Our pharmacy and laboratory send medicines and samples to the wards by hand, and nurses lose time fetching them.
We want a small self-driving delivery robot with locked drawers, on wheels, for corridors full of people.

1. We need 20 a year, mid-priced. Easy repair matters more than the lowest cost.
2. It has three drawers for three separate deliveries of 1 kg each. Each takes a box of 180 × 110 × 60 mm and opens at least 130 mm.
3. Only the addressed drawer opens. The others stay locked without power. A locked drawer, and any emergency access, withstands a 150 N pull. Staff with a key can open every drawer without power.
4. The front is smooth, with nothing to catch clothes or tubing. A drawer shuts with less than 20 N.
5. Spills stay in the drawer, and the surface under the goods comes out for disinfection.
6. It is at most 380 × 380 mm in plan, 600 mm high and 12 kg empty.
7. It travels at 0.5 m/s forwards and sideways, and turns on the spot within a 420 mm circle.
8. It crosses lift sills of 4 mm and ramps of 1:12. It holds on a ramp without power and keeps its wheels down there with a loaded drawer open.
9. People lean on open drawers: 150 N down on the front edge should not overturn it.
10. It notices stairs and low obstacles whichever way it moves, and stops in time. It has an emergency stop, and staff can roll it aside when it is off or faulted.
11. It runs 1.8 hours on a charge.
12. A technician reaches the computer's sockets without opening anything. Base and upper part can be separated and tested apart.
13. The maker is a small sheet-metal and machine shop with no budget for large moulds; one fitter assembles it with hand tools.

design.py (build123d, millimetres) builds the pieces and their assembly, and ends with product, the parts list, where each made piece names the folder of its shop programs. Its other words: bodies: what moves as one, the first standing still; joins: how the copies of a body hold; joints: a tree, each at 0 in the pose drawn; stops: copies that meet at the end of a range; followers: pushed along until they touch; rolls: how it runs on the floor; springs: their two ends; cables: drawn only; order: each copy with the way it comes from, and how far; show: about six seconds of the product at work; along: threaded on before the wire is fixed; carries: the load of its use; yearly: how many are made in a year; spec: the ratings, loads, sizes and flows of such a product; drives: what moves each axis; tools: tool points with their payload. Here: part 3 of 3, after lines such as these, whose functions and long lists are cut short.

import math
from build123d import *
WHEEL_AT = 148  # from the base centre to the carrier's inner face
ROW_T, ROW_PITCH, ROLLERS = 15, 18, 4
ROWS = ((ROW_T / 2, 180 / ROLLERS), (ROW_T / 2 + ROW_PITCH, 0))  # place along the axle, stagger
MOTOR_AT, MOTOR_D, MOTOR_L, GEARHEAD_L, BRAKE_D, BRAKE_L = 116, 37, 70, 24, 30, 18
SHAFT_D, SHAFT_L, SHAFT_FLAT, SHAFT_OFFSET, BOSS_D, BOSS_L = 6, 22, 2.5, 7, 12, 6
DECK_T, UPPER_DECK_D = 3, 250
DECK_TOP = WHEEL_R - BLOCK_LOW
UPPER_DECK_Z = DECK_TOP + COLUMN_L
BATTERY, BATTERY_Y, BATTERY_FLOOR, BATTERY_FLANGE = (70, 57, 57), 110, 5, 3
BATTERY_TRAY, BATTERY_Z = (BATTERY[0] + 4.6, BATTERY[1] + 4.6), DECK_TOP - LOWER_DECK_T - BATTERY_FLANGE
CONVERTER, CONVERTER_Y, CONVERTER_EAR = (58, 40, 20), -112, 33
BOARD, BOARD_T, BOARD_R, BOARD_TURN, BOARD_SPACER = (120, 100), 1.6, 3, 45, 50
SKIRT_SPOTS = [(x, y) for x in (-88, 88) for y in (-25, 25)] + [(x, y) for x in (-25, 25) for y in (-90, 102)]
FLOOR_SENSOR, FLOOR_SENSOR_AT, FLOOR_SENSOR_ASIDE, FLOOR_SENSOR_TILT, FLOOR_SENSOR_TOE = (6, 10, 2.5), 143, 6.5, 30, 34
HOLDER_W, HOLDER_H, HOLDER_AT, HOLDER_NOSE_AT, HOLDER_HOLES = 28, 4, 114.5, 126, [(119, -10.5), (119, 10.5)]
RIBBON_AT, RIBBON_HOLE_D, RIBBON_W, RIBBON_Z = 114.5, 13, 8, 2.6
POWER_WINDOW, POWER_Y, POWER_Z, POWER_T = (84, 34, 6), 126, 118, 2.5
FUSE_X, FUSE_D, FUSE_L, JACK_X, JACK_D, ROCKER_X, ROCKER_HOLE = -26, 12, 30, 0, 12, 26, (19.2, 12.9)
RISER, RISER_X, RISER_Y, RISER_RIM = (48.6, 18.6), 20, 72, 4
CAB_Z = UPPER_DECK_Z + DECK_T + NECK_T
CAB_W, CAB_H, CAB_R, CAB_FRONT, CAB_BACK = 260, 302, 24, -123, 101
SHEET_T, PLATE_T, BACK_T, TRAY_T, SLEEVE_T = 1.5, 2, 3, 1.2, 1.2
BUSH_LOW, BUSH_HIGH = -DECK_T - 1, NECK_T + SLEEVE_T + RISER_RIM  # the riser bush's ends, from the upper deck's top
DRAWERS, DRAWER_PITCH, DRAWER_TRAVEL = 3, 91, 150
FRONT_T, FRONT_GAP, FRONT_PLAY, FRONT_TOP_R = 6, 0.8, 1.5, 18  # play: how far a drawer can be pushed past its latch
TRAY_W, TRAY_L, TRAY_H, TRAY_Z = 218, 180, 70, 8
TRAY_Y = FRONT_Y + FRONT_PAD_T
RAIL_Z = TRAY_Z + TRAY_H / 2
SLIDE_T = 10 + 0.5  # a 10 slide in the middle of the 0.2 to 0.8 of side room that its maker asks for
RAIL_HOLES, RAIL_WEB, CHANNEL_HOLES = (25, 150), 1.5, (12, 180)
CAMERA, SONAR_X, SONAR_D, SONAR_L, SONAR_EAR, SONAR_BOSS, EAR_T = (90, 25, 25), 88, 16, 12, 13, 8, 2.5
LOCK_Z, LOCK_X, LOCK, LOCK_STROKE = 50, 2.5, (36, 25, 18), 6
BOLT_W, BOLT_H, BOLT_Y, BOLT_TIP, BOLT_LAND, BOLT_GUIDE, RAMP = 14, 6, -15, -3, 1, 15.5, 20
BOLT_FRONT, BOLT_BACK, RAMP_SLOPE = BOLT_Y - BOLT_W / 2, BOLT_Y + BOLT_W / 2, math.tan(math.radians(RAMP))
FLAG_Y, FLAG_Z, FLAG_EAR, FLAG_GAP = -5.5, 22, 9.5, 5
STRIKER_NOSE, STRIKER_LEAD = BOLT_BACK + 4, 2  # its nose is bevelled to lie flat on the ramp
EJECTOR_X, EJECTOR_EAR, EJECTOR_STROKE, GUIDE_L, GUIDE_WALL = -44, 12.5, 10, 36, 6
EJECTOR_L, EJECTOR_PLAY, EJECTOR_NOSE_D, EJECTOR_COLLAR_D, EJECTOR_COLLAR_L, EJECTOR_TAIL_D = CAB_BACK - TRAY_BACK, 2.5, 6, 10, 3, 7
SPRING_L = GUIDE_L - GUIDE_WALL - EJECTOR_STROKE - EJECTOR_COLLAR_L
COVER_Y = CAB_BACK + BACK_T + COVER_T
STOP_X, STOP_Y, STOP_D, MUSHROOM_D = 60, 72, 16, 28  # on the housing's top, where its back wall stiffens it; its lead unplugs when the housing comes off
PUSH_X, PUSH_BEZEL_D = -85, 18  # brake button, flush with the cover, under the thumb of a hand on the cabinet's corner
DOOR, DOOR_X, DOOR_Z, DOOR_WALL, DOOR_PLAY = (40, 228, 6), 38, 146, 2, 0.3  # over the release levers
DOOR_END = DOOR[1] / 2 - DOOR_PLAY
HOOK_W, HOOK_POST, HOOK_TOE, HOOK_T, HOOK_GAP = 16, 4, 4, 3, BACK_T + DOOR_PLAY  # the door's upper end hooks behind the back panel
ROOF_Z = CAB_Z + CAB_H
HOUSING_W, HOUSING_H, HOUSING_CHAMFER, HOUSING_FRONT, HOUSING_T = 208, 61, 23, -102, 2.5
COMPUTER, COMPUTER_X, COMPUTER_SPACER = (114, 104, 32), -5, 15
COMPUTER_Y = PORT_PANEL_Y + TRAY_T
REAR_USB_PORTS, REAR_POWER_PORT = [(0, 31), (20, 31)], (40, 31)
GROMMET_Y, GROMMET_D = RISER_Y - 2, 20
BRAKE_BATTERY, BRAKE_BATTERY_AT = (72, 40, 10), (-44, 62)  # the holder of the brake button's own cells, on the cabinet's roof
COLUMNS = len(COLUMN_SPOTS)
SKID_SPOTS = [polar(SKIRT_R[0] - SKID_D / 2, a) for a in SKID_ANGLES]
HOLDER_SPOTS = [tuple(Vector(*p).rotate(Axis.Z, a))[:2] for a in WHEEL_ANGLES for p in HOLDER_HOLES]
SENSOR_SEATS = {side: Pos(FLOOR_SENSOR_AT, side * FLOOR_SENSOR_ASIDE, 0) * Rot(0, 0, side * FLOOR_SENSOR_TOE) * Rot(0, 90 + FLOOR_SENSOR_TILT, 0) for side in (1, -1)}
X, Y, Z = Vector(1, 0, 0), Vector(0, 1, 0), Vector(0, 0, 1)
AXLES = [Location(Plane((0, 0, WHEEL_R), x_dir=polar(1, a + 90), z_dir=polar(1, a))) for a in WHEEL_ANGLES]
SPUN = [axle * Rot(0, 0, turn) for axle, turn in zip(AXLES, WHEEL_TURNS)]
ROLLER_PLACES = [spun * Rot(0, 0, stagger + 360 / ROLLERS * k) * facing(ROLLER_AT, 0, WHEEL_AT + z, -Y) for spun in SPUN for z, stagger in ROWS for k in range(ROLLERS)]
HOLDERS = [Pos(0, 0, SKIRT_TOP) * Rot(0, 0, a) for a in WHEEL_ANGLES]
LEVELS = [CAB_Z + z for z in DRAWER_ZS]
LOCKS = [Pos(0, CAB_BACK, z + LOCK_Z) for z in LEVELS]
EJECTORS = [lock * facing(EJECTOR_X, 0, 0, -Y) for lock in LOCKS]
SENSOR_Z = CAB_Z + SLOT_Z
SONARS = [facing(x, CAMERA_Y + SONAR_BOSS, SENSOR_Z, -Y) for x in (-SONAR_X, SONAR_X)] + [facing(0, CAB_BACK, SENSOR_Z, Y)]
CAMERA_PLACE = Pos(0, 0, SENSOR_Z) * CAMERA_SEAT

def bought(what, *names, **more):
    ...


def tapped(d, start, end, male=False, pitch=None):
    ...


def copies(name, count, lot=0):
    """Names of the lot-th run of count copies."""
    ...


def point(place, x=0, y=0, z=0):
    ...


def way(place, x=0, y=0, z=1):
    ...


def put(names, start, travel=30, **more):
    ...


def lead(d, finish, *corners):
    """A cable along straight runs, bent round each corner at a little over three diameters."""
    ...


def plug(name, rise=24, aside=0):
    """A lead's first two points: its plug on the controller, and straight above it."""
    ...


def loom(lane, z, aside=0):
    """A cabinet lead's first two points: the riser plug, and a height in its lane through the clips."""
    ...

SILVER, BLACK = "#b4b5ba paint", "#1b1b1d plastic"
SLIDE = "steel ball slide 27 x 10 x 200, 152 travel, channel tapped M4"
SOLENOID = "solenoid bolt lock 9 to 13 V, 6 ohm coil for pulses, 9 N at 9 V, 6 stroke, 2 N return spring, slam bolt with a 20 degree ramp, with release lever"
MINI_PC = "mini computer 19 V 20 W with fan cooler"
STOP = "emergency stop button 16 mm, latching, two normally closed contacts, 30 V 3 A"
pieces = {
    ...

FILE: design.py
    **bought("hook-and-loop strap 12 x 300", "Battery strap", finish="black fabric", material="fabric", grams=3.6),
    **bought("holder with four CR123A lithium cells, 12 V 1.4 Ah, with 1 A fuse and diode in its lead", "Brake battery", finish=BLACK, grams=90),
    **bought("DC-DC converter 12 V to 19 V 3 A", "Converter", finish="aluminium", grams=80),
    **bought("hexagon spacer M3 x 50, tapped both ends", "Board spacer", finish="brass", grams=8, threads=[tapped(3, (0, 0, 0), (0, 0, BOARD_SPACER))]),
    **bought("hexagon spacer M3 x 15, tapped both ends", "Computer spacer", finish="brass", grams=2.5, threads=[tapped(3, (0, 0, 0), (0, 0, COMPUTER_SPACER))]),
    **bought("round aluminium spacer 10 x 5.3 x 8", "Neck spacer", finish="aluminium", grams=1.2),
    **bought("Micro-Fit 3.0 panel socket, 24 ways, 5 A", "Riser socket", finish=BLACK, grams=8),
    **bought("Micro-Fit 3.0 latching plug, 24 ways, 5 A", "Riser plug", finish=BLACK, grams=6),
    **bought(SLIDE, "Slide channel", finish="zinc steel", grams=62, threads=[tapped(4, (SLIDE_T, y, 0), (6.5, y, 0)) for y in CHANNEL_HOLES]),
    **bought(SLIDE, "Slide rail", finish="zinc steel", grams=42),
    **bought(SOLENOID, "Lock", finish="zinc steel", grams=52),
    **bought(SOLENOID, "Lock bolt", finish="steel", grams=17),
    **bought("slotted optical switch 3.3 V, 5 gap", "Drawer switch", finish=BLACK, grams=1.5),
    **bought(MINI_PC, "Computer", finish="#161618 plastic", grams=340),
    **bought(MINI_PC, "Cooler", finish="black paint", grams=55),
    **bought(MINI_PC, "USB tongue", finish="#1f6fc0 plastic", grams=0.4),
    **bought(STOP, "Stop button", finish="red plastic", grams=16, threads=[tapped(STOP_D, (0, 0, 0), (0, 0, -9), True, 1)]),
    **bought("guarded push button 16 mm, momentary, one normally open contact, 30 V 3 A", "Brake button", finish="#1f6fc0 plastic", grams=8, threads=[tapped(STOP_D, (0, 0, 0), (0, 0, -9), True, 1)]),
    **bought("panel nut M16 x 1", "Stop button nut", "Brake button nut", finish="steel", grams=2.5, threads=[tapped(STOP_D, (0, 0, 0), (0, 0, 3), False, 1)]),
    **bought("rocker switch 19 x 13, snap-in, 14 V 20 A", "Main switch", finish=BLACK, grams=5),
    **bought("GX12 panel socket, three pins, 5 A", "Charge socket", finish="steel", grams=7, threads=[tapped(JACK_D, (0, 0, 0), (0, 0, -8), True, 1)]),
    **bought("panel fuse holder with 15 A fuse 5 x 20", "Fuse holder", finish=BLACK, grams=7, threads=[tapped(FUSE_D, (0, 0, 0), (0, 0, -9), True, 1)]),
    **bought("panel nut M12 x 1", "Charge socket nut", "Fuse holder nut", finish="steel", grams=2, threads=[tapped(JACK_D, (0, 0, 0), (0, 0, 3), False, 1)]),
    **bought("screw-in key lock M5 with tubular key", "Door lock", finish="chrome", grams=18, threads=[tapped(5, (0, 0, 0), (0, 0, -12), True)]),
    **bought("security screw M3 x 14, button head with pin in its socket", "Cover screw", finish="blackened steel", grams=0.9, threads=[tapped(3, (0, 0, 0), (0, 0, -14), True)]),
    **bought("push-in cover cap 13 for a 2.5 hexagon socket", "Hub cover", finish="#c4c5c8 plastic", material="HDPE", grams=0.15),
    **bought("slit rubber grommet for a 20 hole", "Grommet", finish="black rubber", material="rubber", grams=1),
    **bought("ISO7380 M3x5", "Lock screw", "Striker screw"),
    **bought("ISO7380 M3x6", "Rear sonar screw", "Drawer switch screw", "Guide screw", "Clip screw", "Camera screw"),
    **bought("ISO7380 M3x6", "Power panel screw", "Battery tray screw", "Converter screw", "Board screw", "Skirt screw", "Shelf screw", "Front screw", "Roof screw"),
    **bought("ISO7380 M3x8", "Motor screw", "Spacer screw", "Computer screw", "Floor sensor screw", "Tie screw"),
    **bought("ISO7380 M4x5", "Channel screw"),
    **bought("ISO7380 M4x6", "Rail screw"),
    **bought("ISO7380 M4x8", "Panel screw"),
    **bought("ISO7380 M4x10", "Block screw"),
    **bought("ISO7380 M5x12", "Column screw"),
    **bought("ISO7380 M5x16", "Neck bolt"),
    **bought("ISO10642 M4x12", "Wheel screw", finish="stainless steel"),
    **bought("ISO10642 M3x12", "Housing screw", finish="blackened steel"),
    **bought("ISO4026 M4x4", "Set screw"),
    **bought("TAPPING 2.9x9.5", "Liner screw", "Front sonar screw", "Skid screw", finish="blackened steel"),
    **bought("INSERT M3x6", "Front insert", "Housing insert"),
    **bought("CLINCH M3", "Roof nut", "Shelf nut", "Port panel nut", "Striker nut"),
    **bought("CLINCH M4", "Panel nut", "Rail nut"),
    **bought("CLINCH M5", "Foot nut", "Door nut"),
    **bought("STUD M3x8", "Frame stud"),
    **bought("ISO10511 M3", "Stud nut"),
}

FRONT_NAMES = ["Bottom front-1", "Middle front-1", "Top front-1"]
PER_WHEEL = len(ROWS) * ROLLERS
bodies, joints, drives, stops, followers, springs = {"chassis": ["Lower deck-1"]}, [], [], [], [], []
joins = [
    ["Main switch-1", "Power panel-1", "snap"],
    ["Grommet-1", "Sleeve-1", "snap"],
    ["Brake battery-1", "Sleeve-1", "glue"],  # the holder; its cells come out by hand
    ["Riser socket-1", "Riser bush-1", "snap"],
    ["Riser plug-1", "Riser socket-1", "snap"],
    *[[name, f"Sensor holder-{k + 1}", "glue"] for k in range(len(HOLDERS)) for name in copies("Floor sensor", 2, k)],
    *[[f"Tray liner-{n}", f"Tray-{n}", "rests"] for n in (1, 2, 3)],
    *[[name, "Battery-1", "tie"] for name in copies("Battery strap", 2)],  # hook and loop, round the pack and the tray's floor
    *[[name, "Front frame-1", "press"] for name in copies("Frame stud", 4)],
    *[[name, "Shelf-1", "press"] for name in copies("Shelf nut", 4)],
    *[[name, "Port panel-1", "press"] for name in copies("Port panel nut", 2)],
    *[[name, frame, "press"] for k, frame in enumerate(("Right frame-1", "Left frame-1")) for name in copies("Panel nut", 2, k) + copies("Foot nut", 2, k)],
    *[[name, "Sleeve-1", "press"] for name in copies("Roof nut", 4)],
    *[[name, f"Tray-{k + 1}", "press"] for k in range(DRAWERS) for name in copies("Rail nut", 4, k) + copies("Striker nut", 2, k)],
    ["Door nut-1", "Back panel-1", "press"],
    *[[name, front, "press"] for k, front in enumerate(FRONT_NAMES) for name in copies("Front insert", 4, k)],
    *[[name, "Housing-1", "press"] for name in copies("Housing insert", 2)],
]
for k, axle in enumerate(AXLES):
    n, wheel = k + 1, f"wheel {k + 1}"
    turning = [f"{name}-{n}" for name in ("Wheel carrier", "Hub", "Motor shaft", "Bearing inner ring", "Wheel cap", "Wheel screw", "Hub cover")]
    bodies[wheel] = turning + copies("Set screw", 2, k) + copies("Roller pin", PER_WHEEL, k)
    joints.append({"name": wheel, "type": "hinge", "on": "chassis", "moves": wheel, "at": point(axle, z=WHEEL_AT), "axis": way(axle)})
    # On 11.1 V: 0.5 N m at 1.25 A and 124 rpm; 1.2 N m at the current limit of 3 A. The four brakes hold 35 N; a 1:12 ramp asks 11 N of them
    drives.append({"joint": wheel, "by": [f"Gearmotor-{n}", f"Motor shaft-{n}"], "rated": 0.5, "peak": 1.2, "speed": 720, "brake": True})
    joins += [[f"Bearing inner ring-{n}", f"Hub-{n}", "press"], [f"Hub cover-{n}", f"Wheel screw-{n}", "press"]]
for k, place in enumerate(ROLLER_PLACES):
    n, roller = k + 1, f"roller {k + 1}"
    bodies[roller] = [f"Roller core-{n}", f"Roller tread-{n}"]
    joints.append({"name": roller, "type": "hinge", "on": f"wheel {k // PER_WHEEL + 1}", "moves": roller, "at": point(place), "axis": way(place)})
    joins += [[f"Roller tread-{n}", f"Roller core-{n}", "overmould"], [f"Roller pin-{n}", f"Wheel carrier-{k // PER_WHEEL + 1}", "press"]]

for k, level in enumerate(LEVELS):
    n = k + 1
    drawer, latch, pusher = f"drawer {n}", f"lock {n}", f"ejector {n}"
    bodies[drawer] = [f"Tray-{n}", f"Tray liner-{n}", FRONT_NAMES[k], f"Striker-{n}", *copies("Slide rail", 2, k), *copies("Rail screw", 4, k), *copies("Rail nut", 4, k),
                      *copies("Front insert", 4, k), *copies("Front screw", 4, k), *copies("Striker screw", 2, k), *copies("Striker nut", 2, k)]
    bodies[latch], bodies[pusher] = [f"Lock bolt-{n}"], [f"Ejector pin-{n}"]
    joints += [
        {"name": latch, "type": "slide", "on": "chassis", "moves": latch, "at": point(LOCKS[k], 10, BOLT_Y), "axis": [1, 0, 0], "range": [0, LOCK_STROKE]},
        {"name": drawer, "type": "slide", "on": "chassis", "moves": drawer, "at": [0, 0, level + RAIL_Z], "axis": [0, -1, 0], "range": [-FRONT_PLAY, DRAWER_TRAVEL],
         "after": {latch: LOCK_STROKE}, "holds_by": [f"Lock bolt-{n}", f"Striker-{n}"]},
        {"name": pusher, "type": "slide", "on": "chassis", "moves": pusher, "at": point(EJECTORS[k], z=GUIDE_L), "axis": [0, -1, 0], "range": [-EJECTOR_PLAY, EJECTOR_STROKE]},
    ]
    # On a flat pack the solenoid pulls 9 N more than its own spring; the ejector's side load makes 5.6 N of friction at most (dry steel, 0.5)
    drives.append({"joint": latch, "by": [f"Lock-{n}", f"Lock bolt-{n}"], "rated": 9, "peak": 12, "speed": 60, "brake": False})
    stops += [{"joint": drawer, "at": DRAWER_TRAVEL, "between": [f"Slide rail-{2 * n}", f"Slide channel-{2 * n}"]},
              {"joint": drawer, "at": -FRONT_PLAY, "between": [FRONT_NAMES[k], "Front frame-1"]}]
    followers.append({"joint": pusher, "between": [f"Ejector pin-{n}", f"Tray-{n}"], "toward": 1})
    springs.append({"copy": f"Ejector spring-{n}", "from": ["chassis", point(EJECTORS[k])], "to": [pusher, point(EJECTORS[k], z=SPRING_L)]})

# Electrics
# Battery rail, 11.1 V (9 to 12.6), 14.9 A at most: pack > 15 A fuse > main switch, both on the power panel > controller; a return lead to the pack.
#   Charge socket: a lead to the pack's charge inlet, for its own 12.6 V 3 A charger; the plug grounds a third pin, whose lead locks the drives out.
# Motor rail, 11.1 V, 12 A at most: through relay K1, after it has been precharged through 100 ohms.
#   Gearmotors 1 to 4: four MOSFETs and a DRV8701 each, which gives the dead time and chops at 3 A; the processor reads each current, and stops at a jam or a bump.
#   One eight-wire lead each (5 A contacts) for motor, brake and encoder; the encoders go to four timers.
# Lock rail, 11.1 V, fused at 2.5 A ahead of the relay, so that drawers also open on the charger and after a stop.
#   Locks 1 to 3: a transistor and a catch diode each; 2.1 A for 0.3 s through 0.25 mm2, at a standstill, and only while the other drawers are shut.
# Stop rail, 11.1 V 0.7 A, fused at 1 A, through the stop button's first contact: K1's coil, the precharge and, through a diode, the four brakes, which hold without current.
#   The second contact clears a latch that puts the bridges to sleep, drops K1 and cuts the brakes; releasing the button starts nothing until the processor sets it anew.
# Push rail, 11.1 V 0.5 A: a 1.5 mm2 lead from the 15 A fuse, ahead of the main switch > 1 A fuse on the controller > brake button > a second diode and transistor > the four brakes.
#   While the button is held, the robot rolls by hand and its latch stays cleared, whether it is stopped, faulted or switched off; let go, the brakes hold again.
#   Four lithium cells under the housing feed the same button through their own fuse and diode, and another diode keeps them off the pack:
#   with the pack cut out or a fuse blown, the brakes still come free.
#   The pack counts as flat at 10.2 V: the robot parks and shuts its computer down, which leaves some 6 Wh for the brakes' 5 W.
# Computer rail, 19 V 1.1 A: converter, fused at 4 A ahead of the relay; the computer feeds its fan and the camera.
# 5 V, 0.7 A, TPS5430: the 3.3 V regulator and, through a 0.75 A fuse, eight floor sensors on I2C, a ribbon and an enable line each; the four that face its way range at a time.
# 3.3 V, 0.3 A, AMS1117: processor and inertial sensor; through a 0.5 A fuse the encoders, three sonars and three drawer switches.
# Data: USB from controller to computer, and from camera to computer.
# All that the cabinet needs passes through one keyed plug, so base and cabinet are wired and tested apart; no two sockets of different jobs take the same plug.
PORT_Z, COMPUTER_BACK, BATTERY_TOP = ROOF_Z + REAR_POWER_PORT[1], COMPUTER_Y + COMPUTER[1], BATTERY_Z + BATTERY_FLOOR + BATTERY[2]
CONVERTER_TOP, RISER_FOOT, SWITCH_BACK, JACK_BACK = DECK_TOP + CONVERTER[2], UPPER_DECK_Z + DECK_T + BUSH_LOW - 4, POWER_Y - 17, POWER_Y - 14
MOTOR_LEADS = [(MOTOR_D / 2 - 1.25, 36, SHAFT_OFFSET, 54, 82)] * 4  # start and lane beside the axle, height, and two places along it
MOTOR_LEADS[1] = (12, 28, SHAFT_OFFSET - 9, 40, 90)  # this one leaves from the brake, to pass the battery's corner
cables = [
    *[lead(4.5, "black rubber", *[point(axle, *p) for p in ((start, low, inner), (lane, low, inner), (lane, 36, outer), (lane, 68, outer))], *plug(f"motor {k + 1}", 27)[::-1])
      for k, (axle, (start, lane, low, inner, outer)) in enumerate(zip(AXLES, MOTOR_LEADS))],
    *[lead(1, "grey rubber", point(place * seat, -1.5, -3.5 * side, -FLOOR_SENSOR[2]), *[point(place, x, side, z) for x, z in ((HOLDER_NOSE_AT, RIBBON_Z), (RIBBON_AT, RIBBON_Z), (RIBBON_AT, -66))],
           *plug(f"floor {k + 1}", 12 + side, side)[::-1]) for k, place in enumerate(HOLDERS) for side, seat in SENSOR_SEATS.items()],
    lead(4, "red rubber", (FUSE_X, 104, BATTERY_TOP), (FUSE_X, 104, POWER_Z - FUSE_D / 2 + 1)),
    lead(4, "red rubber", (FUSE_X, POWER_Y - FUSE_L, POWER_Z), (FUSE_X, 82, POWER_Z), (ROCKER_X - 2.5, 82, POWER_Z), (ROCKER_X - 2.5, SWITCH_BACK, POWER_Z)),
    lead(4, "red rubber", (ROCKER_X + 2.5, SWITCH_BACK, POWER_Z), (ROCKER_X + 2.5, 92, POWER_Z), *plug("battery", 36, 2.5)[::-1]),
    lead(3, "red rubber", (FUSE_X, POWER_Y - FUSE_L + 3, POWER_Z + FUSE_D / 2 - 1), (FUSE_X, POWER_Y - FUSE_L + 3, 143), (40, 88, 143), *plug("pack", 62)[::-1]),
    lead(4, "black rubber", (28, 90, BATTERY_TOP), (28, 90, 104), *plug("battery", 23, -2.5)[::-1]),
    lead(3.5, "black rubber", (JACK_X, JACK_BACK, POWER_Z - 1.5), (JACK_X, 96, POWER_Z - 1.5), (JACK_X, 96, BATTERY_TOP)),
    lead(2, "yellow rubber", (JACK_X, JACK_BACK, POWER_Z + 2.5), (JACK_X, 98, POWER_Z + 2.5), (JACK_X, 80, POWER_Z + 10), *plug("charger", 44)[::-1]),
    lead(4, "red rubber", *plug("converter", 36), (22, CONVERTER_Y, 116), (22, CONVERTER_Y, CONVERTER_TOP)),
    lead(4, "red rubber", (-22, CONVERTER_Y, CONVERTER_TOP), (-22, CONVERTER_Y, 136), (RISER_X - 12, RISER_Y, 136), (RISER_X - 12, RISER_Y, RISER_FOOT)),
    lead(7, "grey rubber", *plug("cabinet", 45), (RISER_X, RISER_Y, 125), (RISER_X, RISER_Y, RISER_FOOT)),
    *[lead(4, finish, *loom(lane, PORT_Z), (x, 35, PORT_Z), (x, COMPUTER_BACK, PORT_Z))
      for finish, lane, x in (("blue rubber", 19.5, REAR_USB_PORTS[1][0]), ("red rubber", 23.5, REAR_POWER_PORT[0]))],
    lead(4, "blue rubber", point(CAMERA_PLACE), point(CAMERA_PLACE, y=12), (16, 30, SENSOR_Z + 5), (16, GROMMET_Y - 3, SENSOR_Z + 5), (16, GROMMET_Y - 3, PORT_Z),
         (REAR_USB_PORTS[0][0], 35, PORT_Z), (REAR_USB_PORTS[0][0], COMPUTER_BACK, PORT_Z)),
    *[lead(2.5, "orange rubber", *loom(lane, level + 24), (lane, CAB_BACK + BOLT_Y, level + 32), (lane, CAB_BACK + BOLT_Y, level + LOCK_Z - LOCK[2] / 2))
      for lane, level in zip((26.5, 29, 31.5), LEVELS)],
    *[lead(2, "grey rubber", *loom(lane, level + LOCK_Z + FLAG_Z), (4.5, CAB_BACK - 18, level + LOCK_Z + FLAG_Z), (4.5, CAB_BACK - 10.8, level + LOCK_Z + FLAG_Z))
      for lane, level in zip((3.5, 5.5, 7.5), LEVELS)],
    *[lead(3, "grey rubber", *loom(lane, SENSOR_Z - 2), (lane, 45, SENSOR_Z - 2), (x, 0, SENSOR_Z), point(SONARS[k], z=-8)) for k, (lane, x) in enumerate(((13, -SONAR_X), (16, SONAR_X)))],
    lead(3, "grey rubber", *loom(10, SENSOR_Z - 20), (5, RISER_Y + 8, SENSOR_Z), (5, CAB_BACK - 8, SENSOR_Z)),
    lead(3.5, "yellow rubber", *loom(35.5, SENSOR_Z - 30), (25, RISER_Y - 5, SENSOR_Z - 10), (25, RISER_Y - 5, ROOF_Z + 14),
         (STOP_X, STOP_Y, ROOF_Z + 14), (STOP_X, STOP_Y, ROOF_Z + HOUSING_H - 28)),
    lead(2.2, "blue rubber", *loom(4.5, SENSOR_Z, -2), (PUSH_X, RISER_Y - 2, SENSOR_Z), (PUSH_X, CAB_BACK + BACK_T - 20, SENSOR_Z)),
    lead(2, "blue rubber", (BRAKE_BATTERY_AT[0] + BRAKE_BATTERY[0] / 2, GROMMET_Y - 6.4, ROOF_Z + 8.5), (19.5, GROMMET_Y - 6.4, ROOF_Z + 8.5), (19.5, GROMMET_Y - 6.4, SENSOR_Z + 3),
         (PUSH_X + 3, GROMMET_Y - 6.4, SENSOR_Z + 3), (PUSH_X + 3, CAB_BACK + BACK_T - 20, SENSOR_Z + 3)),
]

order = [{"group": f"roller {n}", "steps": [{"put": [f"Roller core-{n}"]}, put(f"Roller tread-{n}", way(place), 35)]} for n, place in enumerate(ROLLER_PLACES, 1)]
for k, (axle, spun) in enumerate(zip(AXLES, SPUN)):
    n, steps = k + 1, [{"put": [f"Wheel carrier-{k + 1}"]}]
    for r in range(k * PER_WHEEL, (k + 1) * PER_WHEEL):
        steps += [put(f"@roller {r + 1}", way(ROLLER_PLACES[r], 1, 0, 0), 25), put(f"Roller pin-{r + 1}", way(ROLLER_PLACES[r]), 55)]
    order.append({"group": f"wheel {n}", "steps": steps})
    order.append({"group": f"hub {n}", "steps": [{"put": [f"Hub-{n}"]}, put([f"Bearing outer ring-{n}", f"Bearing inner ring-{n}"], way(axle, z=-1), 45)]})  # pressed by its inner ring
    order.append({"group": f"drive {n}", "steps": [
        {"put": [f"Motor block-{n}"]},
        put([f"Gearmotor-{n}", f"Motor shaft-{n}"], way(axle, z=-1), 30),
        put(copies("Motor screw", 4, k), way(axle), 60),
        put(f"@hub {n}", way(axle), 45),
        put(f"Set screw-{2 * n - 1}", way(spun, 1, 0, 0), 35),
        put(f"Set screw-{2 * n}", way(spun, 0, 1, 0), 35)]})
for k, front in enumerate(FRONT_NAMES):
    order.append({"group": f"front {k + 1}", "steps": [{"put": [front]}, put(copies("Front insert", 4, k), Y, 10)]})
    order.append({"group": f"drawer {k + 1}", "steps": [
        {"put": [f"Tray-{k + 1}"]}, put(copies("Striker nut", 2, k), -Y, 5),
        *[{"put": [nut], "path": [[x, 0, 0], [0, y, 0], [0, 0, 50]]}
          for s, x in enumerate((-10, 10)) for nut, y in zip(copies("Rail nut", 2, 2 * k + s), (22, -22))],
        put(f"Striker-{k + 1}", Y, 10), put(copies("Striker screw", 2, k), Y, 45),
        *[step for s, side in ((2 * k + 1, 1), (2 * k + 2, -1))
          for step in (put([f"Slide channel-{s}", f"Slide rail-{s}"], X * side, 10), put(copies("Rail screw", 2, s - 1), X * side, 20))],
        put(f"@front {k + 1}", -Y, 10), put(copies("Front screw", 4, k), Y, 10), put(f"Tray liner-{k + 1}", Z, 90)]})
for name, lot in (("Left", 1), ("Right", 0)):
    order.append({"group": f"{name} side", "steps": [{"put": [f"{name} frame-1"]}, put(copies("Foot nut", 2, lot), Z, 5), put(copies("Panel nut", 2, lot), -Y, 5)]})
for n, place in enumerate(HOLDERS, 1):
    order.append({"group": f"floor sensor {n}", "steps": [
        {"put": [f"Sensor holder-{n}"]}, *[put(name, way(place * seat), 10) for name, seat in zip(copies("Floor sensor", 2, n - 1), SENSOR_SEATS.values())]]})
order += [
    {"group": "liner", "steps": [
        {"put": ["Slot liner-1"]}, put(copies("Sonar", 2), Y, 40), put(copies("Front sonar screw", 4), Y, 30), put("Camera-1", way(CAMERA_PLACE), 40),
        put(copies("Camera screw", 2), way(CAMERA_PLACE, 0, 1, 0), 15)]},
    {"group": "shelf", "steps": [
        {"put": ["Shelf-1"]}, put(copies("Shelf nut", 2), -X, 5), put(copies("Shelf nut", 2, 1), X, 5),
        put("@liner", Z, 40), put(copies("Liner screw", 2), -Z, 15)]},
    {"group": "port panel", "steps": [{"put": ["Port panel-1"]}, put(copies("Port panel nut", 2), Z, 5)]},
    {"group": "sleeve", "steps": [
        {"put": ["Sleeve-1"]}, put(copies("Roof nut", 4), -Z, 5), put("Grommet-1", Z, 10),
        put(copies("Computer spacer", 4), Z, 10), put("@port panel", Z, 10), put(copies("Roof screw", 6), -Z, 10)]},
    {"group": "back panel", "steps": [
        {"put": ["Back panel-1"]}, put("Door nut-1", -Y, 5), put("Brake button-1", Y, 35), put("Brake button nut-1", -Y, 35),
        *[put([f"Lock-{n}", f"Lock bolt-{n}"], -Y, 15) for n in (1, 2, 3)], put(copies("Lock screw", 6), -Y, 25),
        put(copies("Drawer switch", 3), -Y, 25), put(copies("Drawer switch screw", 6), -Y, 25),
        put(copies("Ejector spring", 3), -Y, 25), put(copies("Ejector pin", 3), -Y, 25), put(copies("Ejector guide", 3), -Y, 50), put(copies("Guide screw", 6), -Y, 50),
        put(copies("Cable clip", 2), -Y, 50), put(copies("Clip screw", 4), -Y, 50), put("Sonar-3", -Y, 50), put(copies("Rear sonar screw", 2), -Y, 50)]},
    {"group": "power panel", "steps": [
        {"put": ["Power panel-1"]}, put(["Main switch-1", "Charge socket-1", "Fuse holder-1"], Y, 55), put(["Charge socket nut-1", "Fuse holder nut-1"], -Y, 35)]},
    {"group": "upper deck", "steps": [{"put": ["Upper deck-1"]}, put("@power panel", -Z, 10), put(copies("Power panel screw", 2), -Z, 15)]},
    {"group": "riser", "steps": [{"put": ["Riser bush-1"]}, put("Riser socket-1", Z, 25)]},
    {"group": "housing", "steps": [
        {"put": ["Housing-1"]}, put(copies("Housing insert", 2), Y, 10), put("Stop button-1", Z, 35), put("Stop button nut-1", -Z, 60)]},
    {"group": "cabinet", "steps": [
        {"put": ["Front frame-1"]}, put(copies("Frame stud", 4), -Y, 12), put("@Left side", Y, 20), put(copies("Stud nut", 2, 1), Y, 230),
        put("@shelf", -X, 260), put(copies("Shelf screw", 2), X, 10),
        put("@Right side", Y, 240), put(copies("Stud nut", 2), Y, 230), put(copies("Shelf screw", 2, 1), -X, 10),
        *[step for k in range(DRAWERS) for step in (
            put(f"@drawer {k + 1}", -Y, 240), put(copies("Channel screw", 2, 2 * k), X, 10), put(copies("Channel screw", 2, 2 * k + 1), -X, 10))],
        put("@sleeve", Y, 240)]},
    {"group": "battery", "steps": [{"put": ["Battery tray-1"]}, put("Battery-1", Z, 30), {"put": copies("Battery strap", 2), "in_place": "tied"}]},
    {"put": ["Lower deck-1"]},
    *[step for n, name in enumerate(copies("Skid", len(SKID_SPOTS) - 2) + copies("Side skid", 2), 1) for step in (put(name, -Z, 10), put(f"Skid screw-{n}", Z, 15))],
    *[put(f"@drive {n}", Z, 60) for n in (1, 2, 3, 4)],
    put(copies("Block screw", 16), -Z, 15),
    put("Converter-1", Z, 60), put(copies("Converter screw", 2), Z, 60),
    put(copies("Board spacer", 4), Z, 60), put(copies("Spacer screw", 4), -Z, 15),
    put("Controller-1", Z, 30), put(copies("Board screw", 4), Z, 30),
    put(copies("Column", COLUMNS), Z, 10), put(copies("Column screw", COLUMNS), -Z, 15),
    put("@upper deck", Z, 70), put(copies("Column screw", COLUMNS, 1), Z, 15), put("@riser", Z, 20),  # the base's leads are plugged in while its sides are open
    put("Skirt-1", Z, 160), put(copies("Skirt screw", len(SKIRT_SPOTS)), Z, 15),
    *[put(f"@floor sensor {n}", Z, 15) for n in (1, 2, 3, 4)], put(copies("Floor sensor screw", len(HOLDER_SPOTS)), Z, 15),
    put("Neck-1", Z, 20), put(copies("Neck spacer", 4), Z, 15),
    put("@cabinet", Z, 30), put(copies("Neck bolt", 4), -Z, 160),
    {"put": ["Riser plug-1"], "path": [[0, 0, 12], [0, 45, 0]]},  # through the cabinet's open back
    put("@back panel", Y, 60, aside={name: [0, -20, 0] for k in range(DRAWERS) for name in bodies[f"drawer {k + 1}"]}),  # the drawers stand ajar
    put(copies("Panel screw", 4), Y, 15),
    *[put(f"{name}{n}", way(axle), travel) for n, axle in enumerate(AXLES, 1) for name, travel in (("@wheel ", 45), ("Wheel cap-", 10), ("Wheel screw-", 15), ("Hub cover-", 5))],
    put(["Computer-1", "Cooler-1", *copies("USB tongue", 2)], Z, 50), put(copies("Computer screw", 4), Z, 50), put("Brake battery-1", Z, 50),
    put("@housing", Z, 70), put(copies("Housing screw", 4), Z, 70), put(copies("Tie screw", 2), Y, 15),
    put("Back cover-1", Y, 40), put(copies("Cover screw", 6), Y, 20),
    {"put": ["Release door-1"], "turn": {"at": [DOOR_X, COVER_Y, CAB_Z + DOOR_Z + DOOR_END], "axis": [1, 0, 0], "angle": 3},
     "path": [[0, 0, -HOOK_TOE], [0, 25, 0]]},  # hooked in aslant, then swung shut
    put("Door lock-1", Y, 20),
    put("@battery", -Z, 75), put(copies("Battery tray screw", 4), -Z, 15),
]

# A closing drawer lifts its bolt between these two openings
RAMP_LIFT, RAMP_PASSED = SHEET_T / 2 - BOLT_TIP, STRIKER_NOSE - STRIKER_LEAD - BOLT_BACK + BOLT_LAND
RAMP_MET = RAMP_PASSED + RAMP_LIFT / RAMP_SLOPE

product = {
    "name": "Hospital delivery robot",
    "yearly": 20,
    "pieces": pieces,
    "bodies": bodies,
    "joins": joins,
    "joints": joints,
    "drives": drives,
    "stops": stops,
    "followers": followers,
    "springs": springs,
    "cables": cables,
    "order": order,
    "rolls": {"along": [0, -1, 0], "wheels": [[f"wheel {k + 1}", *copies("Roller tread", PER_WHEEL, k)] for k in range(4)]},
    "tools": [{"on": f"Tray-{k + 1}", "at": [0, TRAY_Y + TRAY_L / 2, level + RAIL_Z], "payload_kg": 1} for k, level in enumerate(LEVELS)],
    "carries": [{"on": [name], "newtons": 10} for name in copies("Tray", DRAWERS)],
    # One drawer is released at a time; a hand pulls and shuts it
    "show": [
        {"move": {"roll": 300}, "seconds": 0.9},
        *[step for n in (3, 2, 1) for step in (
            {"move": {f"lock {n}": LOCK_STROKE}, "seconds": 0.1},
            {"move": {f"drawer {n}": DRAWER_TRAVEL}, "seconds": 0.5},
            {"move": {f"lock {n}": 0}, "seconds": 0.1},
            {"move": {f"drawer {n}": RAMP_MET}, "seconds": 0.4},
            {"move": {f"drawer {n}": RAMP_PASSED, f"lock {n}": RAMP_LIFT}, "seconds": 0.1},
            {"move": {f"drawer {n}": 0}, "seconds": 0.1},
            {"move": {f"lock {n}": 0}, "seconds": 0.1})],
        {"move": {"roll": 0}, "seconds": 1.4},
    ],
    "spec": {"grams": 10600, "size": [330, 330, 549], "volts": 11.1, "watts": 43, "run_hours": 2.6,
             "loads": [{"joint": "drawer 3", "newtons": 150}, {"on": "Release door-1", "newtons": 150, "way": [0, 1, 0], "at": [DOOR_X, COVER_Y, CAB_Z + DOOR_Z - DOOR_END]}]},
}
